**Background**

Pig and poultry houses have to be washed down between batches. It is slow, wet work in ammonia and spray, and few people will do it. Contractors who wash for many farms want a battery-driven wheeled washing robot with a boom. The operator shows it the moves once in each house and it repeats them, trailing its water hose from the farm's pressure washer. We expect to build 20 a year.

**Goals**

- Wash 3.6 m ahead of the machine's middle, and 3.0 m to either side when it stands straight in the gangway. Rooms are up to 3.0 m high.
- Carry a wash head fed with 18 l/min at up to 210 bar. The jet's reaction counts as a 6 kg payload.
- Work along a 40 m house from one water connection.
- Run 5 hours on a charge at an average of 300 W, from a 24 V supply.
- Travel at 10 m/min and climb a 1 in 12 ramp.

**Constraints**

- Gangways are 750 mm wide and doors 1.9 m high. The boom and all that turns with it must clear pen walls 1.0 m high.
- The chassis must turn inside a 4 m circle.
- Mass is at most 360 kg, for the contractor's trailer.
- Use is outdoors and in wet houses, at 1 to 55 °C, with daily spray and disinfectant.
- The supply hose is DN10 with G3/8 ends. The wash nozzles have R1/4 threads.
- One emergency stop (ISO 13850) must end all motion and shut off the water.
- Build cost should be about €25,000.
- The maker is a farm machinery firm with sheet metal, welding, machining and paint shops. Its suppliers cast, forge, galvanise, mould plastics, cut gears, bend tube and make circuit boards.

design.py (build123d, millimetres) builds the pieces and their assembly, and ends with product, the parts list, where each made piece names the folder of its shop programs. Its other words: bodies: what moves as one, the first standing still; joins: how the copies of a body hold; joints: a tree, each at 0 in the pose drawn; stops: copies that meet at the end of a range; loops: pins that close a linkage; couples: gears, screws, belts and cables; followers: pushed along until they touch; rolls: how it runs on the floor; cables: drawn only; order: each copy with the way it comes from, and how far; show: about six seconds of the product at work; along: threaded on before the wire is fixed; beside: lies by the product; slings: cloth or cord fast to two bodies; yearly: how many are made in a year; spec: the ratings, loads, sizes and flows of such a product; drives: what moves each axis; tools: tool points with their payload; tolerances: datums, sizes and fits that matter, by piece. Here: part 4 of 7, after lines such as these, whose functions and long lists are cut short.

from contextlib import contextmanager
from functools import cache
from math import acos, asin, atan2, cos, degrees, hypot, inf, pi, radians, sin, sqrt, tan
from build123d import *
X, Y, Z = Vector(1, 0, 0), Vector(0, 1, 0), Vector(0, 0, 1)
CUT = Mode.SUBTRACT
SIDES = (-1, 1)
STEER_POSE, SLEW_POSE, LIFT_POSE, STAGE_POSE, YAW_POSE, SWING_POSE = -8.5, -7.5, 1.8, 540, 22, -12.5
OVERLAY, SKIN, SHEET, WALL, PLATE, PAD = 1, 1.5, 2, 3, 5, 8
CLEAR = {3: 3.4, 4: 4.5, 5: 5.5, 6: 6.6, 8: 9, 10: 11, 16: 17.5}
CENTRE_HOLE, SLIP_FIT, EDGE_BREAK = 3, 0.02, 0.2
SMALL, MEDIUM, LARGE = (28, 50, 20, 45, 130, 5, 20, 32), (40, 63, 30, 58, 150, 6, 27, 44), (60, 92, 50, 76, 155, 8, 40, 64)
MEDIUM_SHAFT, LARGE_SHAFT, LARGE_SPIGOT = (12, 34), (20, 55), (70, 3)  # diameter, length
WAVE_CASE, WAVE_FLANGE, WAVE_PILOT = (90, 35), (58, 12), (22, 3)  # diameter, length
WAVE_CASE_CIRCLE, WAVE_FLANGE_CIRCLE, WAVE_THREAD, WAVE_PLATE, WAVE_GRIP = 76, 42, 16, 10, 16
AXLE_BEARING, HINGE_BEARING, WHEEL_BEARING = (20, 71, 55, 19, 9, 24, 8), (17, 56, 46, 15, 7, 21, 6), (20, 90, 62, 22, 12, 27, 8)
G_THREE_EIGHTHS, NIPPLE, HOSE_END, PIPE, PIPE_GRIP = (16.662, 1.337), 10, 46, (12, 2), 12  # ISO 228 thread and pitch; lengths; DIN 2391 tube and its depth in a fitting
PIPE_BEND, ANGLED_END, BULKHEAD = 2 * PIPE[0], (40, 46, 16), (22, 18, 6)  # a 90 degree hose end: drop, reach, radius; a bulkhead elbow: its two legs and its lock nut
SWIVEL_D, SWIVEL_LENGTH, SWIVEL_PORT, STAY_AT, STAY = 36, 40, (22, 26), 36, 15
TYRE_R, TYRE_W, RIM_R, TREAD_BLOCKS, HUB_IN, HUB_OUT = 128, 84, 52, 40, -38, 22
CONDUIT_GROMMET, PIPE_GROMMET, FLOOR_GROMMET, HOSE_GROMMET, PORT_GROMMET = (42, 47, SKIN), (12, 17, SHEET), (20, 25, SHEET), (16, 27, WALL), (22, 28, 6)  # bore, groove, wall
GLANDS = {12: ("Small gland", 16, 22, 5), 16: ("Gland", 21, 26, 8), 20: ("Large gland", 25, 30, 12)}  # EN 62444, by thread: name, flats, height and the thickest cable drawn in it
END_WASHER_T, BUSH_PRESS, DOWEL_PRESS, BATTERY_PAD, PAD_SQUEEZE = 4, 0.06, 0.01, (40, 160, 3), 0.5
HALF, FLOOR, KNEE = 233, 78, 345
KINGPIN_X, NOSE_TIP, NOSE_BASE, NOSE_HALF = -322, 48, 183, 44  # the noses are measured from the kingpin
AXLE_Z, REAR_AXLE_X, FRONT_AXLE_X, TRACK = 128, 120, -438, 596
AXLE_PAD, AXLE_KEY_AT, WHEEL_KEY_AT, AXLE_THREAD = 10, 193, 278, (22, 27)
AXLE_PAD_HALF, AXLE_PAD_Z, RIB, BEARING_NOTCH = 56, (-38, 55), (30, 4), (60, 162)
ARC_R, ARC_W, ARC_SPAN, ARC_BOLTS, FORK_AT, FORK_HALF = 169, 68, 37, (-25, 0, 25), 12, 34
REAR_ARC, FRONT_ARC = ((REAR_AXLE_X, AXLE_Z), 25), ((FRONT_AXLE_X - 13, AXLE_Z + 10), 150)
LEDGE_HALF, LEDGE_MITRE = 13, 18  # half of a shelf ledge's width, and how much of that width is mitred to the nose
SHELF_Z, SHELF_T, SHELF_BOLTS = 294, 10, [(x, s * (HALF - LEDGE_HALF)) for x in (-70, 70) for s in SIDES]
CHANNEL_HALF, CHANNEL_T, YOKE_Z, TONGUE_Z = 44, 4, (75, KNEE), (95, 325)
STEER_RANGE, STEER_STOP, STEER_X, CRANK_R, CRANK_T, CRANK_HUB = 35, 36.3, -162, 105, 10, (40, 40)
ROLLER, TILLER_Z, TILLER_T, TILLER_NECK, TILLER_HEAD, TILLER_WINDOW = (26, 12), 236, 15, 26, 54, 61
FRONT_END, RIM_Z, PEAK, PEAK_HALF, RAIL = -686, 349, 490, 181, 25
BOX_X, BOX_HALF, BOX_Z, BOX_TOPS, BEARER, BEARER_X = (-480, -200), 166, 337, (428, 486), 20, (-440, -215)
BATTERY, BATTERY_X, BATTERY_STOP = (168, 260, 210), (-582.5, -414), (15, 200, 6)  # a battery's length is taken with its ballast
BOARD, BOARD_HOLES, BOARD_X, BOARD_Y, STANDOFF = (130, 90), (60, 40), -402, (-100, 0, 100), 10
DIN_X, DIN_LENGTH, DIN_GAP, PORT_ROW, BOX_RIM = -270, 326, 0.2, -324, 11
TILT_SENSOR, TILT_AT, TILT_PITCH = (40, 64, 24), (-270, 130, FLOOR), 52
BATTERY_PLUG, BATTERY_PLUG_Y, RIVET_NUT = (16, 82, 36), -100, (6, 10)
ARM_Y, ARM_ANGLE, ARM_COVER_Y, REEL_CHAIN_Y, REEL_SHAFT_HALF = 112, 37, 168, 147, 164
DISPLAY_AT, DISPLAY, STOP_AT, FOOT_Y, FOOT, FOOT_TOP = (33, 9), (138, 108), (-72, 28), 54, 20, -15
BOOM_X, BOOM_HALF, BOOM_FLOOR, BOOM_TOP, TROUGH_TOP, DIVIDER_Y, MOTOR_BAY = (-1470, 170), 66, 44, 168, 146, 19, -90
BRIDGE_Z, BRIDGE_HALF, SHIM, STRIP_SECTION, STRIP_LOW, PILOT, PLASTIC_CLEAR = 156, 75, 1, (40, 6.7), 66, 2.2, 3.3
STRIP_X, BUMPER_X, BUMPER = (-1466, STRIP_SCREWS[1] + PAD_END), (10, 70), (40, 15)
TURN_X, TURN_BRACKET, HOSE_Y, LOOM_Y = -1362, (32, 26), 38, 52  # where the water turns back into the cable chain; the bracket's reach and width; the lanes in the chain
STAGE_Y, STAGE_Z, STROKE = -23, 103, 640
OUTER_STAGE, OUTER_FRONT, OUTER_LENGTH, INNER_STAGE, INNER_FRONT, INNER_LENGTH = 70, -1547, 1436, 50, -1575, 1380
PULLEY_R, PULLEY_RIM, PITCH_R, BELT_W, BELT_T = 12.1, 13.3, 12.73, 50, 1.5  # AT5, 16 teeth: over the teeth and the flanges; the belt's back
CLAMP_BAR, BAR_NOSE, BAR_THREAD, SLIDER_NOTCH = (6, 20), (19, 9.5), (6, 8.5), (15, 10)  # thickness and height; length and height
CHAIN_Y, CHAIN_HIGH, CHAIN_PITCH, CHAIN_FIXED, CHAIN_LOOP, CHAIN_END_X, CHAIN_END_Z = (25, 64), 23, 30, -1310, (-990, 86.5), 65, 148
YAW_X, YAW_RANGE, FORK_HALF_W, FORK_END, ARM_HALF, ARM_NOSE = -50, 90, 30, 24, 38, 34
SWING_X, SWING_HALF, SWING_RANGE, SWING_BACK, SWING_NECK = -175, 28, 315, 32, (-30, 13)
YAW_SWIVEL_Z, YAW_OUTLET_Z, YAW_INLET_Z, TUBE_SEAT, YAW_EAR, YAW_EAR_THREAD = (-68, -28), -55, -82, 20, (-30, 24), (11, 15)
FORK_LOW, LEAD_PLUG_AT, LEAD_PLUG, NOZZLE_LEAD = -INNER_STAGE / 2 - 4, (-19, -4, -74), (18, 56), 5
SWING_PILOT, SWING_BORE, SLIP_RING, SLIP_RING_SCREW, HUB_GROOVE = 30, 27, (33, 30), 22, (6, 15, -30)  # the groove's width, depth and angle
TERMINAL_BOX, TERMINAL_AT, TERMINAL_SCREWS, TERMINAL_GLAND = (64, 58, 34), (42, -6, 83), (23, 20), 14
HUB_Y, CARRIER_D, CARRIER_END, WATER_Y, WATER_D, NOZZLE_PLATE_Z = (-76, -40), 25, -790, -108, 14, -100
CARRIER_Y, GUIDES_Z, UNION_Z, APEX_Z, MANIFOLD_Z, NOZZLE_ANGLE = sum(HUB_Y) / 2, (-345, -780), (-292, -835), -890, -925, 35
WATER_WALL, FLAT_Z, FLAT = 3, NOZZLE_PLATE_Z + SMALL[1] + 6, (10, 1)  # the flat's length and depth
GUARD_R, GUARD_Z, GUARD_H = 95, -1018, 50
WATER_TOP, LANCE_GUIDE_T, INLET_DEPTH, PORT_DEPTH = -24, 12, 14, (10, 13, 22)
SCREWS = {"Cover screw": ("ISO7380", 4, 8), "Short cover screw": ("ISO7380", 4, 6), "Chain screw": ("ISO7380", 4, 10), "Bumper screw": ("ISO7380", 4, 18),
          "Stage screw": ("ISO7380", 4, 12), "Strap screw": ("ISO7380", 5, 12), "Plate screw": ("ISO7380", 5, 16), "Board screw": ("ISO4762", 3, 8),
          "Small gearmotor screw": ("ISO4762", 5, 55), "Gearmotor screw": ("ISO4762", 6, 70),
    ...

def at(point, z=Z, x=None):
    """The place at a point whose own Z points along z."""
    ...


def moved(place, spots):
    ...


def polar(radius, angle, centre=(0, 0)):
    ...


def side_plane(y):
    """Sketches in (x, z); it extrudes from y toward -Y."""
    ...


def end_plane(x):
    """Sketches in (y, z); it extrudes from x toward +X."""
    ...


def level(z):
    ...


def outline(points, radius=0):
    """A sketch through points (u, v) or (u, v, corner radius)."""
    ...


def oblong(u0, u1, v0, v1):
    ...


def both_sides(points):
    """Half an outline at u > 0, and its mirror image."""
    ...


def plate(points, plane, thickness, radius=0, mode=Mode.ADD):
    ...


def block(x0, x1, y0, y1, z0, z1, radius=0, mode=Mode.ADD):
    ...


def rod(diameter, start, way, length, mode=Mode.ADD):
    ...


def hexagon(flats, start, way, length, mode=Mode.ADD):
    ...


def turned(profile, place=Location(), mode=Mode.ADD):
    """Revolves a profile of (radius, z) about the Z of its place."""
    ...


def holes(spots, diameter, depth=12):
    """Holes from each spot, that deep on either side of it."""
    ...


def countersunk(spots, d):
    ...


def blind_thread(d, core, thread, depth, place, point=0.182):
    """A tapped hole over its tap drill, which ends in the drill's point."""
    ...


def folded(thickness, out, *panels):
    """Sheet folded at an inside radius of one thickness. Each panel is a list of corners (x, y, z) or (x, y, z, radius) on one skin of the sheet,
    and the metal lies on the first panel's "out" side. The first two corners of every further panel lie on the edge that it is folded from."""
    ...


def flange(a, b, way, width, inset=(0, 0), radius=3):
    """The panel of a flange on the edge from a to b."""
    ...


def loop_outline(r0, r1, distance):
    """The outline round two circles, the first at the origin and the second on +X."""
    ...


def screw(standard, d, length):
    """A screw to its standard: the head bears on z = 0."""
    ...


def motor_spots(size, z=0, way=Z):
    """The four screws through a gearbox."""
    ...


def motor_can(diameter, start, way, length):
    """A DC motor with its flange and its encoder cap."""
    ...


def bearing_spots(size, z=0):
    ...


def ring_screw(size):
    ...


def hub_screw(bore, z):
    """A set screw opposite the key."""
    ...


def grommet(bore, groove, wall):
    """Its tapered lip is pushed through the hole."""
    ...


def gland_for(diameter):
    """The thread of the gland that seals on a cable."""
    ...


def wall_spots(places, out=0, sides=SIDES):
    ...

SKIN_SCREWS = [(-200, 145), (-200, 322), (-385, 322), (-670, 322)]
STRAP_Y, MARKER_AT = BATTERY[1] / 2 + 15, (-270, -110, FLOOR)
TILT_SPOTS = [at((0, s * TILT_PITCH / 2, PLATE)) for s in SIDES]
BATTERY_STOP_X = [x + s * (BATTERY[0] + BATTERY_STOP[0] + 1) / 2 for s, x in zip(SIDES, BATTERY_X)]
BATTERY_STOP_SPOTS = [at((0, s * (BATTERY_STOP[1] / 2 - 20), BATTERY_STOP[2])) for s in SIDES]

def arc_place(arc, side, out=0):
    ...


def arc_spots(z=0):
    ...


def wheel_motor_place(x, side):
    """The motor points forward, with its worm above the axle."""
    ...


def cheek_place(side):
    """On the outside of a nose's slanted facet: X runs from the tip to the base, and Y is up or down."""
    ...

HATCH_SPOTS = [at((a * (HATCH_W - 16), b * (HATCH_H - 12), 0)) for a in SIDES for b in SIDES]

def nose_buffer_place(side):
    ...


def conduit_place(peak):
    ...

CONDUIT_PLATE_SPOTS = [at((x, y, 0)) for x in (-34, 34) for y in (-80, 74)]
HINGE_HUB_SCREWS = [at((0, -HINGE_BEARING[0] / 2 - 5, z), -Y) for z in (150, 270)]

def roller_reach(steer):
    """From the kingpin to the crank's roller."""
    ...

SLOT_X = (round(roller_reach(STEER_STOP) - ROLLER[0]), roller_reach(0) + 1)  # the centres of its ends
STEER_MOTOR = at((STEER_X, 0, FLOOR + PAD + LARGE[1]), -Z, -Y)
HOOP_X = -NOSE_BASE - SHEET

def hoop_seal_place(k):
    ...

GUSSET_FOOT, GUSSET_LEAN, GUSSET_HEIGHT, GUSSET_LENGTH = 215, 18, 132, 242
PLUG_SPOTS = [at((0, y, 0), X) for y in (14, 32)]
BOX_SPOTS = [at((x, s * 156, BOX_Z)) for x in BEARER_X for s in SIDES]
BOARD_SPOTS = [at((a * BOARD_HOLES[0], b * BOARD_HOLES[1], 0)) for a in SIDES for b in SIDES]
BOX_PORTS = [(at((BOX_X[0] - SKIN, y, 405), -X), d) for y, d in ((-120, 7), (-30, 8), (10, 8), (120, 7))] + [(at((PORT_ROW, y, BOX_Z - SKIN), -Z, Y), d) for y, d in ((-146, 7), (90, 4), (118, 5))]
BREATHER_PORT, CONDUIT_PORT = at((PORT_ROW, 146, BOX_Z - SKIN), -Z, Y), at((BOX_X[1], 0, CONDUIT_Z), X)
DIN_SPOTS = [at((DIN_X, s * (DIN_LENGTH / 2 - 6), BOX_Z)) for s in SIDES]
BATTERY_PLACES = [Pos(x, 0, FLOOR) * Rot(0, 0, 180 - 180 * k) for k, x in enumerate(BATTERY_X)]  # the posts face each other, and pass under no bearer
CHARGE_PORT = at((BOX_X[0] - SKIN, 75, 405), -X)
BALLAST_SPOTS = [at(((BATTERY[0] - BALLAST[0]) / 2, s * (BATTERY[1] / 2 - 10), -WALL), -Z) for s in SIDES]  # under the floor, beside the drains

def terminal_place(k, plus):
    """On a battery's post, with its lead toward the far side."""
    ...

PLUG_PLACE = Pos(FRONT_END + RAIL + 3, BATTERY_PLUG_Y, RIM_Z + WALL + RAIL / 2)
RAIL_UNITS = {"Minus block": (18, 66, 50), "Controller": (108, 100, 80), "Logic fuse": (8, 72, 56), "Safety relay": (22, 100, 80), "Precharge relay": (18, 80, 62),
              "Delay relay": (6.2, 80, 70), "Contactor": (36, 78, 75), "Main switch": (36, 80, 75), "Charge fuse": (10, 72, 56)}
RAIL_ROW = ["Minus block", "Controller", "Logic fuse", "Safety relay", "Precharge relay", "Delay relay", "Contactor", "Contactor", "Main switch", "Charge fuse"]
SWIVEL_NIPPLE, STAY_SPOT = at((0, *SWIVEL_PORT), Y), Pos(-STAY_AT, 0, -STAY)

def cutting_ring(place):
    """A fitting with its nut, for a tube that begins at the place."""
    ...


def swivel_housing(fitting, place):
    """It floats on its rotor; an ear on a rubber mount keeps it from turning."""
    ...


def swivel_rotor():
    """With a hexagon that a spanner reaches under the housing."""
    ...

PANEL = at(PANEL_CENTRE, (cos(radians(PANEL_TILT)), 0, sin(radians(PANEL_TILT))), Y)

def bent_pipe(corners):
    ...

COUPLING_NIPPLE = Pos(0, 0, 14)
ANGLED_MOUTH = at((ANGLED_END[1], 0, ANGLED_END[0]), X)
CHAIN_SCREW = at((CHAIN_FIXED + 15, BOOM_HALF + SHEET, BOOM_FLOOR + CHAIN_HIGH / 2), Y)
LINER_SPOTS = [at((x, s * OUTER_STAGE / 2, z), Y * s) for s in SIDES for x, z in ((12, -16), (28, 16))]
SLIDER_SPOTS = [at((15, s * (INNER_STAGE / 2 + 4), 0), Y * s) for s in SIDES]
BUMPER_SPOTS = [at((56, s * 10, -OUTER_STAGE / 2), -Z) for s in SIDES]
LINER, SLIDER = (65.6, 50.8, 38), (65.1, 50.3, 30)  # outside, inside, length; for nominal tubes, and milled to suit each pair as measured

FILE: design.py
SLEEVE_R, GROOVE, GROOVE_FLOOR = (3, 4.2), BELT_W + 1.5, 20


def sleeve_face(width, radius):
    return end_plane(0) * outline(oblong(-width / 2, width / 2, -width / 2, width / 2), radius)


def sleeve(outside, inside, length):
    extrude(sleeve_face(outside, SLEEVE_R[0]) - sleeve_face(inside, SLEEVE_R[1]), amount=length, dir=X)


@cache
def make_mouth_liner():
    with BuildPart() as part:
        sleeve(*LINER)
        holes(LINER_SPOTS, PILOT, 11)
    return part.part


@cache
def make_tail_slider():
    with BuildPart() as part:
        sleeve(*SLIDER)
        block(-1, SLIDER[2] + 1, -GROOVE / 2, GROOVE / 2, GROOVE_FLOOR, 40, mode=CUT)  # the return belt passes here
        block(-1, SLIDER_NOTCH[0], -SLIDER[0], SLIDER[0], INNER_STAGE / 2 - SLIDER_NOTCH[1], INNER_STAGE / 2, mode=CUT)  # for the clamp bars' noses
        holes(SLIDER_SPOTS, CLEAR[4], 5)
        holes([spot * Pos(0, 0, 3) for spot in SLIDER_SPOTS], 8, 3)
    return part.part


@cache
def make_stage_bumper():
    """Guards the underside of the middle stage's mouth against pen walls."""
    with BuildPart() as part:
        block(*BUMPER_X, -BUMPER[0] / 2, BUMPER[0] / 2, -OUTER_STAGE / 2 - BUMPER[1], -OUTER_STAGE / 2)
        holes(BUMPER_SPOTS, CLEAR[4], 16)
    return part.part


CHAIN_MOVING = INNER_FRONT - 2 * STAGE_POSE + CHAIN_END_X


def chain_line():
    """The cable chain's middle line in (x, z), from its fixed end round the loop to the wrist."""
    (x, r), low = CHAIN_LOOP, BOOM_FLOOR + CHAIN_HIGH / 2
    bow = [(x, low + 2 * r), (-1215, 218), (-1515, 187), (-1800, 158), (-2115, CHAIN_END_Z + 1), (CHAIN_MOVING, CHAIN_END_Z)]
    return Wire([Edge.make_line((CHAIN_FIXED, low), (x, low)), Edge.make_three_point_arc((x, low), (x + r, low + r), bow[0]), Edge.make_spline([Vector(p) for p in bow], [-X, -X])])


@cache
def make_cable_chain():
    """Its hinged links are drawn as one thin sleeve that bends"""
    line = chain_line()
    count = round(line.length / CHAIN_PITCH)
    frames = [(line.position_at(k / count), line.tangent_at(k / count)) for k in range(count + 1)]
    beside = lambda frame, along, across: tuple(frame[0] + frame[1] * along + Vector(-frame[1].Y, frame[1].X) * across)[:2]
    edge = lambda h: [beside(frames[0], 0, h)] + [p for f in frames[1:-1] for p in (beside(f, -2, h), beside(f, 0, h * 0.92), beside(f, 2, h))] + [beside(frames[-1], 0, h)]
    room = lambda h: [beside(f, (k == count) - (k == 0), h) for k, f in enumerate(frames)]
    with BuildPart() as part:
        plate(edge(CHAIN_HIGH / 2) + edge(-CHAIN_HIGH / 2)[::-1], side_plane(CHAIN_Y[1]), CHAIN_Y[1] - CHAIN_Y[0])
        plate(room(CHAIN_HIGH / 2 - SKIN) + room(SKIN - CHAIN_HIGH / 2)[::-1], side_plane(CHAIN_Y[1] - SKIN), CHAIN_Y[1] - CHAIN_Y[0] - 2 * SKIN, mode=CUT)
        holes([at((f[0].X, CHAIN_Y[0], f[0].Y), Y) for f in frames[1:-1]], 11, 0.6)
        rod(12, (CHAIN_SCREW.position.X, BOOM_HALF, CHAIN_SCREW.position.Z), -Y, BOOM_HALF - CHAIN_Y[1] + 1)
        holes([CHAIN_SCREW, at((CHAIN_MOVING + 15, CHAIN_Y[0], CHAIN_END_Z), Y)], CLEAR[4], 8)
    return part.part


YAW_PLATE_Z = ARM_HALF + WAVE_FLANGE[1] - WAVE_PLATE
YAW_MOTOR, SWING_MOTOR = Pos(YAW_X, 0, YAW_PLATE_Z + WAVE_PLATE), at((SWING_X, -SWING_HALF, 0), Y, X)
YAW_BOX = Pos(0, 0, WAVE_CASE[1])
YAW_CASE_SPOTS, SWING_CASE_SPOTS = ([at((*polar(WAVE_CASE_CIRCLE / 2, turn + angle), 0), -Z) for angle in (-45, 0, 45, 135, 180, 225)] for turn in (90, 0))
YAW_SCREWS = moved(YAW_MOTOR * Pos(0, 0, -WAVE_PLATE), YAW_CASE_SPOTS)
OUTPUT_SPOTS = [at((*polar(WAVE_FLANGE_CIRCLE / 2, 60 * k), -WAVE_FLANGE[1]), -Z) for k in range(6)]
CHEEK_FACE, CHEEK_END = -SWING_HALF - WAVE_PLATE, SWING_X - 50
ARM_OUTLINE = [(ARM_NOSE, ARM_NOSE, ARM_NOSE), (ARM_NOSE, CHEEK_FACE, ARM_NOSE), (CHEEK_END, CHEEK_FACE), (CHEEK_END, -SWING_HALF), (SWING_X + 55, -SWING_HALF, 8.5), (SWING_X + 55, 22, 4), (-20, ARM_NOSE, 60)]
ARM_POCKET, ARM_WELL = oblong(-110, -40, -30, 15), 58
NOZZLE_MOTOR = at((0, WATER_Y, NOZZLE_PLATE_Z + SMALL[1]), -Z, X)
SWING_SWIVEL = at((SWING_X, SWING_BACK + STAY, 0), Y, X)
SWING_STAY = SWING_SWIVEL * STAY_SPOT
YAW_EAR_SPOTS = [at((YAW_EAR[0], s * YAW_EAR[1], -ARM_HALF), -Z) for s in SIDES]
WRIST_PIPE = [(-TUBE_SEAT, 0, YAW_OUTLET_Z), (-100, 0, YAW_OUTLET_Z), *((SWING_X, SWING_BACK + STAY + SWIVEL_PORT[1], z) for z in (-68, -TUBE_SEAT))]
FEED_TOP = Pos(CHAIN_END_X - ANGLED_END[1] - 2, HOSE_Y - STAGE_Y, CHAIN_END_Z - STAGE_Z - ANGLED_END[0] - COUPLING_NIPPLE.position.Z)
FEED_ANGLE = degrees(atan2(FEED_TOP.position.Y, FEED_TOP.position.X - YAW_X))
FEED_PIPE = [(*polar(TUBE_SEAT, FEED_ANGLE, (YAW_X, 0)), YAW_INLET_Z), (FEED_TOP.position.X, FEED_TOP.position.Y, YAW_INLET_Z), FEED_TOP.position]
FEED_GROMMET_SPOT = Pos(FEED_TOP.position.X, FEED_TOP.position.Y, FORK_LOW - SHEET)
SLIP_RING_PLACE, SLIP_RING_SPOTS = at((SWING_X, SWING_BACK, 0), Y, X), [Pos(0, s * SLIP_RING_SCREW, 0) for s in SIDES]
SLIP_RING_LEAD, SLIP_RING_COLLAR = Vector(30, 0, 4), -SLIP_RING[1] - 5
TERMINALS, TERMINAL_SPOTS = at(TERMINAL_AT, -Y, X), [Pos(s * TERMINAL_SCREWS[0], s * TERMINAL_SCREWS[1], PLATE) for s in SIDES]
# The terminal box's glands, each with its cable's diameter: from the chain, and to the yaw, swing and nozzle motors
TERMINAL_PORTS = [(at((TERMINAL_BOX[0] / 2, 14, 14), X), 12), (at((TERMINAL_BOX[0] / 2, -8, 8), X), 5), (at((-14, TERMINAL_BOX[1] / 2, 14), Y), 7), (at((-TERMINAL_BOX[0] / 2, 10, 23), -X), NOZZLE_LEAD)]


@cache
def make_wrist_fork():
    """Closes the inner stage, and carries the yaw bracket."""
    with BuildPart() as part:
        back = [(0, y, z) for y, z in oblong(-FORK_HALF_W, FORK_HALF_W, FORK_LOW, YAW_PLATE_Z)]
        legs = [[(x, s * FORK_HALF_W, z) for x, z in ((0, back[0][2]), (0, YAW_PLATE_Z), (FORK_END, YAW_PLATE_Z), (FORK_END, back[0][2]))] for s in SIDES]
        folded(PLATE, -X, back, *legs)
        holes([at((0, 0, 8 - INNER_STAGE / 2), X)], 8, 6)  # lets the tube drain
    return part.part


@cache
def make_yaw_bracket():
    radius = WAVE_CASE[0] / 2 + 3
    with BuildPart() as part:
        plate([(FORK_END, -FORK_HALF_W - PLATE, 2), (FORK_END, CHAIN_Y[0] - STAGE_Y - WALL, 2), (-10, CHAIN_Y[0] - STAGE_Y - WALL), (YAW_X + 10, radius), (YAW_X - radius, radius, radius),
               (YAW_X - radius, -radius, radius), (YAW_X + 20, -radius, 30)], level(YAW_PLATE_Z), WAVE_PLATE)
        holes([YAW_MOTOR], WAVE_FLANGE[0] + 1)
        countersunk(YAW_SCREWS, 6)
    return part.part


CHAIN_BRACKET_SCREW = at((80, CHAIN_Y[0] - STAGE_Y - WALL, CHAIN_END_Z - STAGE_Z), -Y)


@cache
def make_chain_bracket():
    with BuildPart() as part:
        z = CHAIN_END_Z - STAGE_Z
        plate(oblong(0, 92, z - 10, z + 10), side_plane(CHAIN_Y[0] - STAGE_Y), WALL, 4)
        holes([CHAIN_BRACKET_SCREW], CLEAR[4], 5)
    return part.part


def wave_room(room):
    """The output flange of a strain wave gear, and its bearing inside the case."""
    r = WAVE_FLANGE[0] / 2 + room
    return [(0, -WAVE_FLANGE[1]), (r, -WAVE_FLANGE[1]), (r, 6 - room), (r + 3, 6 - room), (r + 3, 14 + room), (0, 14 + room)]


def wave_output(diameter, height):
    """With a pilot of that size."""
    turned(wave_room(0))
    r, face = (diameter - SLIP_FIT) / 2, -WAVE_FLANGE[1]
    turned([(0, face), (r, face), (r, face - height + 0.5), (r - 0.5, face - height), (0, face - height)])
    holes(OUTPUT_SPOTS, 8, WAVE_THREAD)


@cache
def make_wrist_gearmotor():
    """A small worm gearmotor of low ratio on a strain wave gear, which carries the torque and the whole wrist."""
    half, height, offset, motor, length = SMALL[:5]
    with BuildPart() as part:
        rod(WAVE_CASE[0], (0, 0, 0), Z, WAVE_CASE[1])
        chamfer(part.edges().sort_by(Axis.Z)[-1], 4)
        block(-half, half, -half, SMALL[7] + 0.3 * half, WAVE_CASE[1], WAVE_CASE[1] + height, 0.2 * half)
        rod(0.6 * height, (-half - 3, offset, WAVE_CASE[1] + height / 2), X, 3)
        for spot in moved(YAW_BOX, motor_spots(SMALL, height)):
            rod(8.5, spot.position, Z, 4)
        motor_can(motor, (half, offset, WAVE_CASE[1] + height / 2), X, length)
        turned(wave_room(0.05), mode=CUT)
        holes(YAW_CASE_SPOTS, 6, 12)
    return part.part


@cache
def make_wrist_gearmotor_output():
    with BuildPart() as part:
        wave_output(*WAVE_PILOT)
    return part.part


ARM_SCREWS = moved(Pos(0, 0, ARM_HALF + WAVE_FLANGE[1] - WAVE_GRIP), OUTPUT_SPOTS)
CHEEK_SCREWS = moved(SWING_MOTOR * Pos(0, 0, -WAVE_PLATE), SWING_CASE_SPOTS)


@cache
def make_wrist_arm():
    """Hangs on the yaw gear's flange by six screws in a well, and holds the swing gear on its cheek."""
    with BuildPart() as part:
        plate(ARM_OUTLINE, level(-ARM_HALF), 2 * ARM_HALF)
        plate(ARM_POCKET, level(-ARM_HALF), 2 * ARM_HALF, 10, CUT)
        rod(ARM_WELL, (0, 0, -ARM_HALF), Z, 2 * ARM_HALF - WAVE_GRIP, CUT)
        holes([Location()], WAVE_PILOT[0], 40)
        holes(ARM_SCREWS, CLEAR[8], WAVE_GRIP + 1)
        holes([SWING_MOTOR], WAVE_FLANGE[0] + 1, WAVE_PLATE + 1)
        countersunk(CHEEK_SCREWS, 6)
        for spot in YAW_EAR_SPOTS:
            blind_thread(5, 4.2, *YAW_EAR_THREAD, spot, 0.3)
    return part.part


SWING_CAN = (SWING_X + SWING_NECK[0] + 28, SWING_NECK[1], 114)


@cache
def make_swing_gearmotor():
    """The motor lies over the wrist arm, and drives a hollow strain wave gear through a bevel and a hypoid stage."""
    x, y = SWING_X + SWING_NECK[0], SWING_NECK[1]
    with BuildPart() as part:
        rod(WAVE_CASE[0], SWING_MOTOR.position, Y, WAVE_CASE[1])
        plate(oblong(SWING_X - 56, SWING_X + 34, -36, 40), side_plane(SWING_BACK), 2 * (SWING_BACK - y), 8)
        turned([(0, 36), (19, 36), (19, 48), (17, 50), (17, 66), (29, 68), (29, 74), (19, 76), (19, 88), (0, 88)], Pos(x, y))
        block(x - 28, x + 28, y - 28, y + 28, 88, 140, 6)
        rod(32, (x - 31, y, SWING_CAN[2]), X, 3)
        motor_can(SMALL[3], SWING_CAN, X, 116)
        turned(wave_room(0.05), SWING_MOTOR, CUT)
        holes([SWING_MOTOR], SWING_BORE, 70)
        holes([SLIP_RING_PLACE], SLIP_RING[0] + 1, SLIP_RING[1] + 1)
        holes(moved(SLIP_RING_PLACE, SLIP_RING_SPOTS), 3, 8)
        holes(moved(SWING_MOTOR, SWING_CASE_SPOTS), 6, 12)
        holes([SWING_STAY], 4, 8)
    return part.part


@cache
def make_swing_gearmotor_output():
    with BuildPart() as part:
        wave_output(SWING_PILOT, WAVE_PILOT[1])
        holes([Location()], SWING_BORE, 20)
    return part.part


@cache
def make_swing_swivel():
    """On the swing's axis behind the gear"""
    return swivel_housing(cutting_ring, at((0, TUBE_SEAT, SWIVEL_PORT[1]), Y))


@cache
def make_yaw_swivel():
    """On the yaw axis under the wrist arm, so that no hose bends or twists when the wrist turns"""
    (low, high), (x, y), radius = YAW_SWIVEL_Z, YAW_EAR, SWIVEL_D / 2
    with BuildPart() as part:
        turned([(0, low), (radius, low, 3), (radius, high, 3), (0, high)])
        plate([(0, -14), (0, 14), (x - 7, y + 12, 6), (x - 7, -y - 12, 6)], level(-ARM_HALF - 4), 4)
        cutting_ring(at(WRIST_PIPE[0], -X))
        turned([(0, -1), (9.05, -1), (9.05, 8), (13, 8), (13, 16.1), (0, 16.1)], Pos(0, 0, low), CUT)
        holes(YAW_EAR_SPOTS, CLEAR[5], 5)
    return part.part


@cache
def make_yaw_swivel_rotor():
    """With an elbow toward X."""
    with BuildPart() as part:
        turned([(0, -4), (9, -4), (9, 8.05), (12.9, 8.05), (12.9, 16), (0, 16)], Pos(0, 0, YAW_SWIVEL_Z[0]))
        block(-10, TUBE_SEAT - 5, -10, 10, YAW_INLET_Z - 10, YAW_SWIVEL_Z[0] - 3, 4)
        cutting_ring(at((TUBE_SEAT, 0, YAW_INLET_Z), X))
    return part.part


@cache
def make_wrist_pipe():
    """From the yaw swivel to the swing swivel"""
    return bent_pipe(WRIST_PIPE)


@cache
def make_feed_pipe():
    """From the hose's end at the cable chain to the yaw swivel"""
    return bent_pipe(FEED_PIPE)


@cache
def make_pipe_grommet():
    return grommet(*PIPE_GROMMET)


@cache
def make_wrist_stay():
    """Under the fork. It holds the feed pipe against the swivel's drag, and the nozzle motor's plug so near the yaw axis that the lance always passes outside it"""
    (x, y, z), pipe_at = LEAD_PLUG_AT, FEED_GROMMET_SPOT.position
    with BuildPart() as part:
        near, far, front = y - 9.5, y + 9.5, -WALL
        top = [(front, far), (front, near), (front + 12, near, 3), (pipe_at.X + 1, FORK_HALF_W + PLATE), (pipe_at.X + 14, pipe_at.Y - 8, 6), (pipe_at.X + 14, pipe_at.Y + 14, 13),
               (pipe_at.X - 14, pipe_at.Y + 14, 13), (pipe_at.X - 14, far)]
        top = [(p[0], p[1], FORK_LOW, *p[2:]) for p in top]
        web = flange(top[0], top[1], -Z, FORK_LOW - z, radius=0)
        folded(SHEET, -Z, top, web, flange(web[2], web[3], -X, front - x + 9.5, radius=9))
        holes([FEED_GROMMET_SPOT], PIPE_GROMMET[1], 4)
        holes([Pos(*LEAD_PLUG_AT)], 12.2, 4)
    return part.part


@cache
def make_lead_plug():
    """An M12 panel socket with its plug screwed on."""
    diameter, length = LEAD_PLUG
    with BuildPart() as part:
        rod(12, (0, 0, -8), Z, 8)
        hexagon(16, (0, 0, 0), Z, 4)
        turned([(0, 4), (7.5, 4), (7.5, 16), (diameter / 2, 17), (diameter / 2, length - 14, 3), (5, length, 1), (0, length)])
    return part.part


def slip_rotor(room):
    """The profile of the slip ring's rotor, with its collar toward -Z."""
    neck, rings = 12 + room, 14 + room
    return [(0, SLIP_RING_COLLAR - 5), (neck, SLIP_RING_COLLAR - 5), (neck, -24 - room), (rings, -24 - room), (rings, room - 6), (neck, room - 6), (neck, 0), (0, 0)]


@cache
def make_slip_ring():
    """In the swing gear's back, round the water's pipe: it passes the nozzle motor's cores to the lance"""
    diameter, length = SLIP_RING
    with BuildPart() as part:
        rod(diameter, (0, 0, 0), -Z, length)
        rod(2 * SLIP_RING_SCREW + 8, (0, 0, 0), Z, SHEET)
        block(SLIP_RING_LEAD.X - 7, SLIP_RING_LEAD.X, -5, 5, 0, 2 * SLIP_RING_LEAD.Z, 2)
        turned(slip_rotor(0.05), mode=CUT)
        rod(SWING_BORE, (0, 0, 0), Z, SHEET, CUT)
        holes(SLIP_RING_SPOTS, CLEAR[3])
    return part.part


@cache
def make_slip_ring_rotor():
    with BuildPart() as part:
        turned(slip_rotor(0))
        holes([Location()], PIPE[0] + 0.1, 50)
        rod(5, (0, 0, SLIP_RING_COLLAR), -X, 13, CUT)
    return part.part


SWING_PIPE_Y = (WATER_Y + 17, SWING_BACK + STAY - 3)


@cache
def make_swing_swivel_rotor():
    with BuildPart() as part:
        swivel_rotor()
        rod(PIPE[0], (0, 0, -3), -Z, PIPE_GRIP, CUT)
    return part.part


@cache
def make_swing_pipe():
    """Takes the water through the swing gear, and turns with the lance"""
    return round_tube(*PIPE, *SWING_PIPE_Y)


@cache
def make_terminal_plate():
    """Welded on the yaw bracket, beside the motor"""
    (x, y, z), (length, height, depth), foot = TERMINAL_AT, TERMINAL_BOX, YAW_PLATE_Z + WAVE_PLATE
    x0, x1, z0, z1 = x - length / 2, x + length / 2, z - height / 2, z + height / 2
    with BuildPart() as part:
        plate([(-2, foot), (FORK_END, foot), (FORK_END, z0 + 2), (x1, z0 + 2, 3), (x1, z1, 3), (x0, z1, 3), (-2, z0)], side_plane(y + SHEET), SHEET)
        holes(moved(TERMINALS, TERMINAL_SPOTS), 4)
    return part.part


@cache
def make_terminal_box():
    """With its lid and glands; the wrist's cables part here. Its two screws lie in wells outside the lid's seal."""
    length, height, depth = TERMINAL_BOX
    with BuildPart() as part:
        for z0, z1, inset in ((0, depth - 4.5, 0), (0, depth, 0.5), (depth - 4, depth, 0)):
            block(inset - length / 2, length / 2 - inset, inset - height / 2, height / 2 - inset, z0, z1, 5)
        for spot, diameter in TERMINAL_PORTS:
            turned([(0, 0), (gland_for(diameter) / 2, 0), (gland_for(diameter) / 2, TERMINAL_GLAND, 2), (0, TERMINAL_GLAND)], spot)
        holes(TERMINAL_SPOTS, CLEAR[4])
        for spot in TERMINAL_SPOTS:
            rod(8.5, spot.position, Z, depth, CUT)
    return part.part


HUB_OUTLINE = [(-31, -36, 16), (31, -36, 16), (31, 31, 31), (-31, 31, 31)]
HUB_SPOTS, HUB_SET_SCREW = [Pos(spot.position.X, spot.position.Y, WAVE_GRIP) for spot in OUTPUT_SPOTS], 9


@cache
def make_lance_hub():
    """Six screws hold it on the swing gear's flange, centred on its pilot. The nozzle motor's lead comes out by the groove in its back."""
    height, (width, depth, angle) = HUB_Y[1] - HUB_Y[0], HUB_GROOVE
    with BuildPart() as part:
        plate(HUB_OUTLINE, Plane.XY, height)
        rod(SWING_PILOT, (0, 0, 0), Z, WAVE_PILOT[1] + 1, CUT)
        plate(oblong(0, 50, -width / 2, width / 2), Plane.XY.rotated((0, 0, angle)), depth, mode=CUT)
        holes([Location()], PIPE[0] + 0.1, 40)
        holes(HUB_SPOTS, CLEAR[8], 40)
        for spot in HUB_SPOTS:
            rod(14, spot.position, Z, height, CUT)
        rod(5, (0, 0, HUB_SET_SCREW), Y, 32, CUT)
    return part.part


def round_tube(diameter, wall, z0, z1):
    with BuildPart() as part:
        turned(oblong(diameter / 2 - wall, diameter / 2, z0, z1))
    return part.part


@cache
def make_carrier_tube():
    return round_tube(CARRIER_D, SHEET, CARRIER_END, HUB_OUTLINE[0][1])


@cache
def make_water_tube():
    return round_tube(WATER_D, WATER_WALL, UNION_Z[1] + 1, UNION_Z[0] - 1)


@cache
def make_drive_tube():
    """The water tube's upper length, which the nozzle gearmotor turns by a flat."""
    with BuildPart() as part:
        add(round_tube(WATER_D, WATER_WALL, UNION_Z[0] + 1, WATER_TOP))
        block(-WATER_D, FLAT[1] - WATER_D / 2, -WATER_D, WATER_D, FLAT_Z - FLAT[0] / 2, FLAT_Z + FLAT[0] / 2, mode=CUT)
    return part.part


@cache
def make_nozzle_stem():
    return round_tube(WATER_D, WATER_WALL, MANIFOLD_Z, UNION_Z[1] - 1)


@cache
def make_nozzle_motor_plate():
    with BuildPart() as part:
        plate(both_sides([(18, CARRIER_Y + 20), (29, CARRIER_Y - 15), (29, WATER_Y - 41)]), level(NOZZLE_PLATE_Z - PLATE), PLATE, 8)
        holes([Pos(0, CARRIER_Y, NOZZLE_PLATE_Z)], CARRIER_D + 0.2)
        holes([Pos(0, WATER_Y, NOZZLE_PLATE_Z)], 18)
        holes(moved(NOZZLE_MOTOR, motor_spots(SMALL, SMALL[1])), 5)
    return part.part


@cache
def make_lance_guide():
    with BuildPart() as part:
        extrude(loop_outline(21, 15, CARRIER_Y - WATER_Y), amount=LANCE_GUIDE_T, dir=Z)
        holes([Location()], CARRIER_D + 0.5, 14)
        holes([Pos(CARRIER_Y - WATER_Y, 0)], WATER_D + 0.2, 14)
        rod(5, (0, 0, 6), -X, 22, CUT)
    return part.part


@cache
def make_lance_swivel():
    """The nozzle head turns in it; its inlet lies on the swing's axis, and the swing pipe keeps it from turning."""
    inlet = SWING_PIPE_Y[0] - WATER_Y
    with BuildPart() as part:
        turned([(0, 0), (17, 0), (17, 58, 3), (0, 58)])
        hexagon(22, (0, inlet - 2.5, 22), Y, PIPE_GRIP + 2.5)
        turned([(0, -1), (10.05, -1), (10.05, 20), (14, 20), (14, 30.1), (0, 30.1)], mode=CUT)
        rod(PIPE[0], (0, inlet, 22), Y, PIPE_GRIP, CUT)
    return part.part


@cache
def make_lance_swivel_rotor():
    """With a cutting-ring fitting for the water tube."""
    with BuildPart() as part:
        turned([(0, -1), (10, -1), (10, 20.05), (13.9, 20.05), (13.9, 30), (0, 30)])
        hexagon(22, (0, 0, -1), -Z, 14)
        rod(WATER_D, (0, 0, -15), Z, 13, CUT)
    return part.part


@cache
def make_tube_union():
    with BuildPart() as part:
        rod(20, (0, 0, -22), Z, 44)
        for z in (-22, -4, 8):
            hexagon(24, (0, 0, z), Z, 8 if z == -4 else 14)
        holes([Location()], 10, 30)
        for s in SIDES:
            rod(WATER_D, (0, 0, s), Z * s, 22, CUT)
    return part.part


MANIFOLD_PROFILE = [(0, -38), (4, -38), (27, -38 + 23 * tan(radians(NOZZLE_ANGLE))), (27, -3), (24, 0), (0, 0)]
NOZZLE_PLACES = [at((s * 15.5, 0, -38 + 11.5 * tan(radians(NOZZLE_ANGLE))), (s * sin(radians(NOZZLE_ANGLE)), 0, -cos(radians(NOZZLE_ANGLE)))) for s in SIDES]
G_QUARTER = (13.157, 11.8, 1.337)  # G1/4: outside, core, pitch


@cache
def make_manifold():
    with BuildPart() as part:
        turned(MANIFOLD_PROFILE)
        turned([(0, -INLET_DEPTH - 1.82), (5, -INLET_DEPTH), (5, 0), (0, 0)], mode=CUT)
        for place in NOZZLE_PLACES:
            blind_thread(*G_QUARTER[:2], *PORT_DEPTH[:2], place, 0.3)
            turned([(0, -PORT_DEPTH[2] - 1.5), (2.5, -PORT_DEPTH[2]), (2.5, 0), (0, 0)], place, CUT)
    return part.part


@cache
def make_nozzle():
    """A rotary jet nozzle. Its R1/4 taper thread is sealed in the G1/4 port, and drawn parallel"""
    with BuildPart() as part:
        rod(G_QUARTER[0], (0, 0, -8), Z, 8)
        hexagon(17, (0, 0, 0), Z, 9)
        turned([(0, 9), (17, 9, 3), (17, 34), (11, 58, 3), (0, 58)])
        rod(3, (0, 0, -8), Z, 66, CUT)
    return part.part

@cache
def make_guard_strut():
    with BuildPart() as part:
        r0, r1, low = WATER_D / 2, GUARD_R - SHEET - 0.03, GUARD_Z + GUARD_H - 2
        plate([(r0, APEX_Z + 5), (r1, low + 6), (r1, low - 12), (r1 - 5, low - 12), (r1 - 5, low + 1), (r0, APEX_Z - 6)], side_plane(2), 4)
    return part.part


@cache
def make_guard_ring():
    with BuildPart() as part:
        turned(oblong(GUARD_R - SHEET, GUARD_R, GUARD_Z, GUARD_Z + GUARD_H))
    return part.part


@cache
def make_cover_screw():
    return screw(*SCREWS["Cover screw"])


@cache
def make_short_cover_screw():
    return screw(*SCREWS["Short cover screw"])


@cache
def make_chain_screw():
    return screw(*SCREWS["Chain screw"])


@cache
def make_bumper_screw():
    return screw(*SCREWS["Bumper screw"])


@cache
def make_stage_screw():
    return screw(*SCREWS["Stage screw"])


@cache
def make_strap_screw():
    return screw(*SCREWS["Strap screw"])


@cache
def make_plate_screw():
    return screw(*SCREWS["Plate screw"])


@cache
def make_board_screw():
    return screw(*SCREWS["Board screw"])


@cache
def make_small_gearmotor_screw():
    return screw(*SCREWS["Small gearmotor screw"])


@cache
def make_gearmotor_screw():
    return screw(*SCREWS["Gearmotor screw"])


@cache
def make_large_gearmotor_screw():
    return screw(*SCREWS["Large gearmotor screw"])


@cache
def make_short_flange_bolt():
    return screw(*SCREWS["Short flange bolt"])


@cache
def make_flange_bolt():
    return screw(*SCREWS["Flange bolt"])


@cache
def make_keeper_bolt():
    return screw(*SCREWS["Keeper bolt"])


@cache
def make_short_bolt():
    return screw(*SCREWS["Short bolt"])


@cache
def make_bearing_bolt():
    return screw(*SCREWS["Bearing bolt"])


@cache
def make_wheel_bolt_with_thread_lock():
    return screw(*SCREWS["Wheel bolt with thread lock"])


@cache
def make_arm_bolt():
    return screw(*SCREWS["Arm bolt"])


@cache
def make_collar_bolt():
    return screw(*SCREWS["Collar bolt"])


@cache
def make_slew_bearing_bolt():
    return screw(*SCREWS["Slew bearing bolt"])


@cache
def make_weight_screw():
    return screw(*SCREWS["Weight screw"])


@cache
def make_set_screw():
    return screw(*SCREWS["Set screw"])


@cache
def make_long_set_screw():
    return screw(*SCREWS["Long set screw"])


@cache
def make_stop_screw():
    return screw(*SCREWS["Stop screw"])


@cache
def make_output_screw():
    return screw(*SCREWS["Output screw"])


@cache
def make_case_screw():
    return screw(*SCREWS["Case screw"])


@cache
def make_flange_screw():
    return screw(*SCREWS["Flange screw"])


@cache
def make_tension_screw():
    return screw(*SCREWS["Tension screw"])


@cache
def make_sunk_screw():
    return screw(*SCREWS["Sunk screw"])


@cache
def make_belt_screw():
    return screw(*SCREWS["Belt screw"])


@cache
def make_clamp_screw():
    return screw(*SCREWS["Clamp screw"])


@cache
def make_rail_screw():
    return screw(*SCREWS["Rail screw"])


@cache
def make_strip_screw():
    return screw(*SCREWS["Strip screw"])


@cache
def make_strip_bolt():
    return screw(*SCREWS["Strip bolt"])


@cache
def make_plug_screw():
    return screw(*SCREWS["Plug screw"])


@cache
def make_pawl_bolt():
    return screw(*SCREWS["Pawl bolt"])


@cache
def make_plastic_screw():
    return screw(*SCREWS["Plastic screw"])


PLACES, BODIES, JOINS, CABLES = {}, {}, [], []
STEPS = [[]]


def numbers(vector):
    return [round(v, 11) + 0.0 for v in vector]


class Bench:
    """Puts pieces on one body, in that body's own coordinates, and notes the step of assembly and the joins."""

    def __init__(self, body, frame=Location()):
        self.body, self.frame = body, frame
        BODIES.setdefault(body, [])

    def point(self, point):
        return numbers((self.frame * Location(Vector(point))).position)

    def way(self, way):
        return numbers(Vector(self.point(way)) - self.frame.position)

    def approach(self, way, far):
        if isinstance(way, str):
            return {"in_place": way}
        if isinstance(way, list):
            return {"path": [self.way(move) for move in way]}
        return {} if way is None else {"from": self.way(Vector(way).normalized()), "travel": far}

    def copy(self, piece, place=Location()):
        PLACES.setdefault(piece, []).append(self.frame * place)
        name = f"{piece}-{len(PLACES[piece])}"
        BODIES[self.body].append(name)
        return name

    def step(self, names, way, far=150):
        STEPS[-1].append({"put": list(names), **self.approach(way, far)})

    def put(self, piece, place=Location(), way=None, far=150, **joins):
        name = self.copy(piece, place)
        self.step([name], way, far)
        JOINS.extend([name, other, kind] for kind, others in joins.items() for other in ([others] if isinstance(others, str) else others))
        return name

    def screws(self, piece, spots, far=30, beyond=()):
        """Each comes in along its own axis, after the moves "beyond" that bring it there."""
        return [self.put(piece, spot, [Plane(spot).z_dir * far, *beyond] if beyond else Plane(spot).z_dir, far) for spot in spots]

    def bolts(self, piece, spots, grip, far=30, beyond=(), nut_way=()):
        """Screws through that much metal, each with a lock nut that is brought in behind by the moves "nut_way"."""
        for spot in spots:
            self.screws(piece, [spot], far, beyond)
            self.screws(f"Lock nut M{SCREWS[piece][1]}", [spot * at((0, 0, -grip), -Z)], 10, nut_way)

    def unit(self, fixed, place, other, moving, way, far=150, turn=Location()):
        """A bought unit: its fixed part on this body and its moving part on the other."""
        names = [self.copy(fixed, place), other.copy(moving, other.frame.inverse() * self.frame * place * turn)]
        self.step(names, way, far)
        return names

    @contextmanager
    def aside(self, group, way, far=300):
        """What is put within is built aside, and then brought in as one."""
        STEPS.append([])
        yield
        steps = STEPS.pop()
        STEPS[-1].append({"group": group, "steps": steps})
        self.step(["@" + group], way, far)

    def joint(self, name, kind, other, point, axis, **more):
        JOINTS.append({"name": name, "type": kind, "on": self.body, "moves": other.body, "at": self.point(point), "axis": self.way(axis), **more})


JOINTS, COUPLES, LOOPS, DRIVES = [], [], [], []


def drive(joint, unit, rated, peak, speed, brake=False):
    DRIVES.append({"joint": joint, "by": unit, "rated": rated, "peak": peak, "speed": speed, "brake": brake})


def cable(diameter, finish, *runs):
    """Straight runs between rounded corners. Among the corners, a bench says what those after it are fast to, and a number how widely they may be rounded."""
    corners, radius = [], 4 * diameter
    for item in runs:
        if isinstance(item, Bench):
            bench = item
        elif isinstance(item, (int, float)):
            radius = item
        else:
            corners.append((bench.body, Vector(bench.point(item)), radius))
    legs = [b[1] - a[1] for a, b in zip(corners, corners[1:])]
    turns = [0, *(tan(radians(a.get_angle(b)) / 2) for a, b in zip(legs, legs[1:])), 0]
    widest = [leg.length / max(a + b, 1e-6) for leg, a, b in zip(legs, turns, turns[1:])]
    ways = [leg.normalized() for leg in legs]
    stations = [(*corners[0][:2], ways[0])]
    for k, (body, point, radius) in enumerate(corners[1:-1], 1):
        radius, before, after = min(radius, *widest[k - 1:k + 1]), *ways[k - 1:k + 1]
        middle = [(body, point + (after - before).normalized() * radius * (hypot(1, turns[k]) - 1), (before + after).normalized())] if turns[k] > 0.8 else []
        stations += [(body, point - before * radius * turns[k], before), *middle, (body, point + after * radius * turns[k], after)]
    stations.append((*corners[-1][:2], ways[-1]))
    stations = [a for k, (a, b) in enumerate(zip(stations, stations[1:] + stations[:1])) if k in (0, len(stations) - 1) or min((a[1] - p).length for p in (b[1], stations[0][1])) > 2]
    CABLES.append({"d": diameter, "finish": finish, "through": [[body, numbers(point), numbers(way)] for body, point, way in stations]})


rear = Bench("rear body")
FRONT = Pos(KINGPIN_X, 0, 0) * Rot(0, 0, STEER_POSE)
front = Bench("front body", FRONT)
REAR_NOSE = Pos(KINGPIN_X, 0, 0) * Rot(0, 0, 180)


def weld_axle_pads(body, tub, x):
    for s in SIDES:
        pad = body.put("Axle pad", at((x, HALF - AXLE_PAD if s > 0 else -HALF, AXLE_Z), Y, -X), -Y * s, 100, weld=tub)
        body.put("Axle rib", Pos(x + AXLE_PAD_HALF + RIB[1] / 2, 0, 0) * Rot(0, 0, 90 - 90 * s), -Y * s, 100, weld=[tub, pad])


def fit_wheels(body, x, name, beyond):
    """Gearmotor, stub axle, bearing and wheel on both sides of a body."""
    for s, hand in zip(SIDES, ("left", "right")):
        wheel, out = Bench(f"{name} {hand} wheel", body.frame), Y * s
        motor, axle = wheel_motor_place(x, s), at((x, 0, AXLE_Z), out, -X)
        unit = body.unit("Wheel gearmotor", motor, wheel, "Wheel gearmotor output", [-out * 100, *beyond(out)])
        body.screws("Gearmotor screw", moved(motor, motor_spots(MEDIUM, *((0, -Z) if s > 0 else (MEDIUM[1], Z)))), 80, beyond(out))
        with wheel.aside(f"{name} {hand} axle", out, 120):
            wheel.put("Stub axle", axle)
            wheel.put("Axle key", axle * Pos(0, 0, AXLE_KEY_AT), -X, 20)
        seat = axle * Pos(0, 0, HALF + WALL)
        body.unit("Wheel bearing", seat, wheel, "Wheel bearing ring", out, 120)
        body.screws("Bearing bolt", moved(seat, bearing_spots(WHEEL_BEARING, WHEEL_BEARING[4])))
        wheel.put("Hub key", axle * Pos(0, 0, WHEEL_KEY_AT), -X, 20)
        wheel.unit("Rim", axle * Pos(0, 0, TRACK / 2), wheel, "Tyre", out, 120)
        wheel.put("Wheel washer", axle * Pos(0, 0, TRACK / 2 + HUB_OUT), out, 40)
        wheel.screws("Wheel bolt with thread lock", [axle * Pos(0, 0, TRACK / 2 + HUB_OUT + END_WASHER_T)])
        body.joint(wheel.body, "hinge", wheel, (x, s * (HALF + 12), AXLE_Z), Y)
        drive(wheel.body, unit, 20, 40, 90, True)


def fit_guide_arcs(body, arc, out, name, nut_way):
    for s in SIDES:
        place = arc_place(arc, s, out)
        upward = 1 if Plane(place).y_dir.Z > 0 else -1
        fork = place * Rot(0, 0, upward * FORK_AT) * Pos(ARC_R, 0, PLATE)
        with body.aside(f"{name} guide arc {s + 2}", Y * s, 120):
            arc_plate = body.put("Guide arc", place)
            for k in SIDES:
                body.put("Guide lug", fork * Pos(0, k * FORK_HALF, 0) * Rot(0, 0, 90 * k), Y * s, 40, weld=arc_plate)
        body.bolts("Plate screw", moved(place, arc_spots(PLATE)), PLATE + out + WALL, nut_way=nut_way(Y * s))
        body.screws("Buffer", [fork])


def close_nose(body, place):
    for s in SIDES:
        hatch = place * cheek_place(s)
        body.put("Nose hatch", hatch, Plane(hatch).z_dir, 40)
        body.screws("Cover screw", moved(hatch * Pos(0, 0, OVERLAY), HATCH_SPOTS), 15)
        body.screws("Buffer", [place * nose_buffer_place(s)], 15)


def fit_hose_end(body, place, beyond=()):
    """Screws a hose on a nipple; gives the place where the hose leaves its ferrule."""
    body.screws("Hose end", [place], 14, beyond)
    return place * Pos(0, 0, HOSE_END)


def fit_angled_end(body, place, beyond=()):
    body.screws("Angled hose end", [place], 14, beyond)
    return place * ANGLED_MOUTH


def fit_gland(body, diameter, spot, wall, far=20, beyond=()):
    """A gland for a cable of that diameter, with its lock nut behind the wall."""
    name = GLANDS[gland_for(diameter)][0]
    body.screws(name, [spot], 12, beyond)
    body.screws(name + " nut", [spot * at((0, 0, -wall), -Z)], far, beyond)


def couple_hose(body, tube, place, beyond=()):
    body.put("Tube coupling", place, [Plane(place).z_dir * 14, *beyond], crimp=tube)
    return fit_hose_end(body, place * COUPLING_NIPPLE, beyond)


def fit_battery_stop(x):
    front.put("Battery stop", Pos(x, 0, FLOOR), [Z * 20, -X * 400])
    front.bolts("Plate screw", moved(Pos(x, 0, FLOOR), BATTERY_STOP_SPOTS), BATTERY_STOP[2] + WALL)


# The rear body is welded (TIG) from the floor up
rear_tub = rear.put("Rear tub")
weld_axle_pads(rear, rear_tub, REAR_AXLE_X)
ledges = [rear.put("Shelf ledge", at((0, s * (HALF - LEDGE_HALF), SHELF_Z - PAD * (s > 0)), Z * s, X), -Y * s, 60, weld=[rear_tub, f"Axle rib-{1 + (s > 0)}"]) for s in SIDES]
rear_nose = rear.put("Nose", REAR_NOSE, -X, weld=[rear_tub, *ledges])
with rear.aside("rear wall", X):
    rear_wall = rear.put("Rear wall")
    reel_well = rear.put("Reel well", way=-X, weld=rear_wall)
    for y in (-ARM_Y, ARM_Y + PLATE):
        rear.put("Reel arm", Pos(0, y, 0), X, weld=rear_wall)
JOINS.extend([piece, rear_tub, "weld"] for piece in (rear_wall, reel_well))
front_frame = rear.put("Front frame", way=Z, weld=rear_tub)
deck = rear.put("Deck", way=Z, weld=[front_frame, rear_wall])
rear.put("Rear hood", REAR_NOSE, (-1, 0, 1), weld=[rear_nose, front_frame])
with rear.aside("tongue", -X):
    hub = rear.put("Hinge hub", Pos(KINGPIN_X, 0, 0))
    tiller = rear.put("Tiller", REAR_NOSE * Pos(0, 0, TILLER_Z), Z, weld=hub)
    lugs = [rear.put("Tongue lug", REAR_NOSE * Pos(0, 0, z), way, weld=hub) for z, way in ((TONGUE_Z[0], -Z), (TONGUE_Z[1] - PAD, Z))]
    tongue = rear.put("Tongue channel", REAR_NOSE, X, weld=lugs)
JOINS.append([tongue, rear_nose, "weld"])
with rear.aside("panel box", Z):
    panel_box = rear.put("Panel box", PANEL)
    panel_rim = rear.put("Panel rim", PANEL, Plane(PANEL).z_dir, weld=panel_box)
    panel_feet = [rear.put("Panel foot", PANEL * Pos(s * FOOT_Y, 0, 0), -Plane(PANEL).z_dir, weld=panel_box) for s in SIDES]
JOINS.extend([foot, deck, "weld"] for foot in panel_feet)

# The front body is welded and fitted out aside, then hung on the kingpin
rear.put("Steering buffer", REAR_NOSE * Pos(SLOT_X[0], 0, TILLER_Z), Z, 30, glue=tiller)
TILLER_WAY = Vector(*polar(1, 180 - STEER_POSE))
ROLLER_AT, CRANK_Z = TILLER_WAY * roller_reach(STEER_POSE), FLOOR + PAD + LARGE[1] + LARGE_SHAFT[1] - CRANK_T
CRANK = at((STEER_X, 0, CRANK_Z), Z, ROLLER_AT - X * STEER_X)
steering_motor, steering_roller = Bench("steering motor", FRONT), Bench("steering roller", FRONT)
with front.aside("front body", TILLER_WAY, 400):
    front_tub = front.put("Front tub")
    weld_axle_pads(front, front_tub, FRONT_AXLE_X)
    front.put("Steering pad", way=Z, weld=front_tub)
    front_nose = front.put("Nose", way=X, weld=front_tub)
    with front.aside("yoke", X):
        yoke = front.put("Yoke channel")
        for z in (YOKE_Z[0], YOKE_Z[1] - PAD):
            front.put("Yoke lug", Pos(0, 0, z), X, weld=yoke)
    JOINS.append([yoke, front_nose, "weld"])
    for x in reversed(BEARER_X):
        front.put("Box bearer", at((x, 0, BOX_Z - SKIN - BEARER / 2), Z, Y), -X, 500, weld=front_tub)
    front_rail = front.put("Front rail", at((FRONT_END + RAIL / 2 + 3, 0, RIM_Z + WALL + RAIL / 2), Z, Y), Z, weld=front_tub)
    hoop = front.put("Front hoop", way=Z, weld=front_tub)
    for s in SIDES:
        up = Vector(0, -s * sin(radians(GUSSET_LEAN)), cos(radians(GUSSET_LEAN)))
        normal = X.cross(up)
        front.put("Front gusset", at(Vector(HOOP_X, s * GUSSET_FOOT, RIM_Z + WALL) - normal * SHEET * (s > 0), normal, X), -X, 100, weld=[front_tub, hoop])
    front.put("Front hood", way=(1, 0, 1), weld=[front_nose, hoop])
    steering_unit = front.unit("Turning gearmotor", STEER_MOTOR, steering_motor, "Turning gearmotor output", [Z * 10, -X * 100, Y * 40, Z * 10, -X * 450],
                               turn=STEER_MOTOR.inverse() * at(STEER_MOTOR.position, -Z, Plane(CRANK).x_dir))
    front.screws("Large gearmotor screw", moved(STEER_MOTOR, motor_spots(LARGE, 0, -Z)), 100)
    with steering_motor.aside("crank", [Z * 45, -X * 550]):
        crank_hub = steering_motor.put("Crank hub", CRANK)
        steering_motor.put("Steering crank", CRANK, Z, 30, weld=crank_hub)
    steering_motor.screws("Set screw", [CRANK * hub_screw(LARGE_SHAFT[0], -CRANK_HUB[1] / 2)], 15)
    front.screws("Marker sensor", [at(MARKER_AT)])
    front.screws("Switch nut", [at(Vector(MARKER_AT) - Z * WALL, -Z)])
    front.put("Tilt sensor", Pos(*TILT_AT), [Z * 20, -X * 450])
    front.bolts("Plate screw", moved(Pos(*TILT_AT), TILT_SPOTS), PLATE + WALL)
    for s in SIDES:
        front.put("Front skin", Pos(0, (2 * (HALF + WALL) + OVERLAY) * (s > 0), 0), Y * s)
    front.screws("Cover screw", wall_spots(SKIN_SCREWS, OVERLAY))
    fit_guide_arcs(front, FRONT_ARC, OVERLAY, "front", lambda out: [-X * 200])
    fit_wheels(front, FRONT_AXLE_X, "front", lambda out: [Z * 20, -X * 450])
    fit_battery_stop(BATTERY_STOP_X[1])
    for k in (1, 0):
        with front.aside(f"battery {k + 1}", -X, 400):
            battery = front.put("Battery", BATTERY_PLACES[k])
            front.put("Ballast plate", BATTERY_PLACES[k], X * (2 * k - 1), 60)
            for plus in (0, 1):
                front.put("Fuse holder" if plus and not k else "Battery terminal", terminal_place(k, plus), Z, 30, clamp=battery)
            with front.aside(f"battery strap {k + 1}", Z, 250):
                strap = front.put("Battery strap", Pos(BATTERY_X[k], 0, FLOOR))
                front.put("Battery pad", Pos(BATTERY_X[k], 0, FLOOR + BATTERY[2]), -Z, 250, glue=strap)
        front.bolts("Strap screw", [at((BATTERY_X[k], s * STRAP_Y, FLOOR + SHEET)) for s in SIDES], SHEET + WALL)
        front.screws("Short bolt", moved(BATTERY_PLACES[k], BALLAST_SPOTS))
    fit_battery_stop(BATTERY_STOP_X[0])
    for spot in moved(PLUG_PLACE, PLUG_SPOTS):
        front.put("Rivet nut", spot, X, 15, crimp=front_rail)
    front.put("Battery plug", PLUG_PLACE, [X * 10, Z * 60])
    front.screws("Plug screw", moved(PLUG_PLACE * Pos(BATTERY_PLUG[0], 0, 0), PLUG_SPOTS))
    with front.aside("electrics", [-X * 15, Z * 200]):
        box = front.put("Electrics box")
        for spot, diameter in BOX_PORTS:
            fit_gland(front, diameter, spot, SKIN)
        front.screws("Breather", [BREATHER_PORT])
        front.screws("Small gland nut", [BREATHER_PORT * at((0, 0, -SKIN), -Z)])
        front.screws("Conduit grommet", [CONDUIT_PORT])
        for y in BOARD_Y:
            for spot in moved(Pos(BOARD_X, y, BOX_Z - SKIN), BOARD_SPOTS):
                front.put("Standoff", spot, -Z, 20, press=box)
            front.put("Drive board", Pos(BOARD_X, y, BOX_Z - SKIN + STANDOFF), Z)
            front.screws("Board screw", moved(Pos(BOARD_X, y, BOX_Z - SKIN + STANDOFF + 1.6), BOARD_SPOTS))
        front.screws("Charge socket", [CHARGE_PORT])
        front.screws("Button nut", [CHARGE_PORT * at((0, 0, -SKIN), -Z)], 20)
        rail = front.put("DIN rail", Pos(DIN_X, 0, BOX_Z), Z)
        front.screws("Cover screw", moved(Pos(0, 0, 1), DIN_SPOTS))
        front.screws("Small nut", [spot * at((0, 0, -SKIN), -Z) for spot in DIN_SPOTS])
        y, RAIL_Y = 13 - DIN_LENGTH / 2, {}
        for piece in RAIL_ROW:
            middle = y + RAIL_UNITS[piece][0] / 2
            RAIL_Y[front.put(piece, Pos(DIN_X, middle, BOX_Z), Z, snap=rail)] = middle
            y += RAIL_UNITS[piece][0] + DIN_GAP
    front.screws("Cover screw", BOX_SPOTS)
    for s in SIDES:
        front.put("Rim seal", Pos(-434, s * (HALF - 8), RIM_Z + WALL), Z, 30, glue=front_tub)
    for k, piece in enumerate(("Slope seal", "Peak seal", "Slope seal")):
        front.put(piece, hoop_seal_place(k), Plane(hoop_seal_place(k)).z_dir, 30, glue=hoop)
    front.put("Conduit plate", way=Plane(conduit_place(PEAK)).z_dir)
    front.screws("Cover screw", moved(conduit_place(PEAK) * Pos(0, 0, SHEET + SKIN), CONDUIT_PLATE_SPOTS))
rear.put("Kingpin", Pos(KINGPIN_X, 0, 0), -Z, 320)
rear.screws("Set screw", moved(Pos(KINGPIN_X, 0, 0), HINGE_HUB_SCREWS), 15)
rear.screws("Hinge spacer", [at((KINGPIN_X, 0, z), Z * s) for s, z in zip(SIDES, TONGUE_Z)], 60)
for z, way in ((YOKE_Z[1], Z), (YOKE_Z[0], -Z)):
    seat = at((0, 0, z), way, Y)
    front.unit("Hinge bearing", seat, rear, "Hinge bearing ring", way, 40, Rot(0, 0, 30 * way.Z))
    front.screws("Flange bolt", moved(seat, bearing_spots(HINGE_BEARING, HINGE_BEARING[4])), 20)
    rear.screws("Set screw", [FRONT * seat * Rot(0, 0, 30 * way.Z) * ring_screw(HINGE_BEARING)], 15)
hatch_out, place = Plane(cheek_place(-1)).z_dir, CRANK * Pos(CRANK_R, 0, CRANK_T)
steering_motor.put("Roller washer", place, [Z * 30, Vector(50, -40), hatch_out * 250])
steering_motor.unit("Roller stud", place * Pos(0, 0, 2), steering_roller, "Steering roller", [Z * 45, Vector(50, -40), hatch_out * 250], turn=Pos(0, 0, 0.6))
steering_motor.put("Roller nut", place * at((0, 0, -CRANK_T), -Z), [-Z * 15, Vector(50, -40), hatch_out * 250])
close_nose(front, Location())
rear.joint("steer", "hinge", front, (KINGPIN_X, 0, TILLER_Z), Z, range=[-STEER_RANGE - STEER_POSE, STEER_RANGE - STEER_POSE])
front.joint("steering motor", "hinge", steering_motor, (STEER_X, 0, FLOOR + LARGE[1] / 2), Z)
steering_motor.joint("steering roller", "hinge", steering_roller, ROLLER_AT + Z * (TILLER_Z + 5), Z)
LOOPS.append({"between": ["rear body", "steering roller"], "type": "slot", "at": front.point(ROLLER_AT + Z * (TILLER_Z + 5)), "axis": numbers(Z), "along": numbers(X)})
drive("steer", steering_unit, 95, 150, 10)  # crank and tiller gear down 2.5 times straight ahead, and more toward full lock
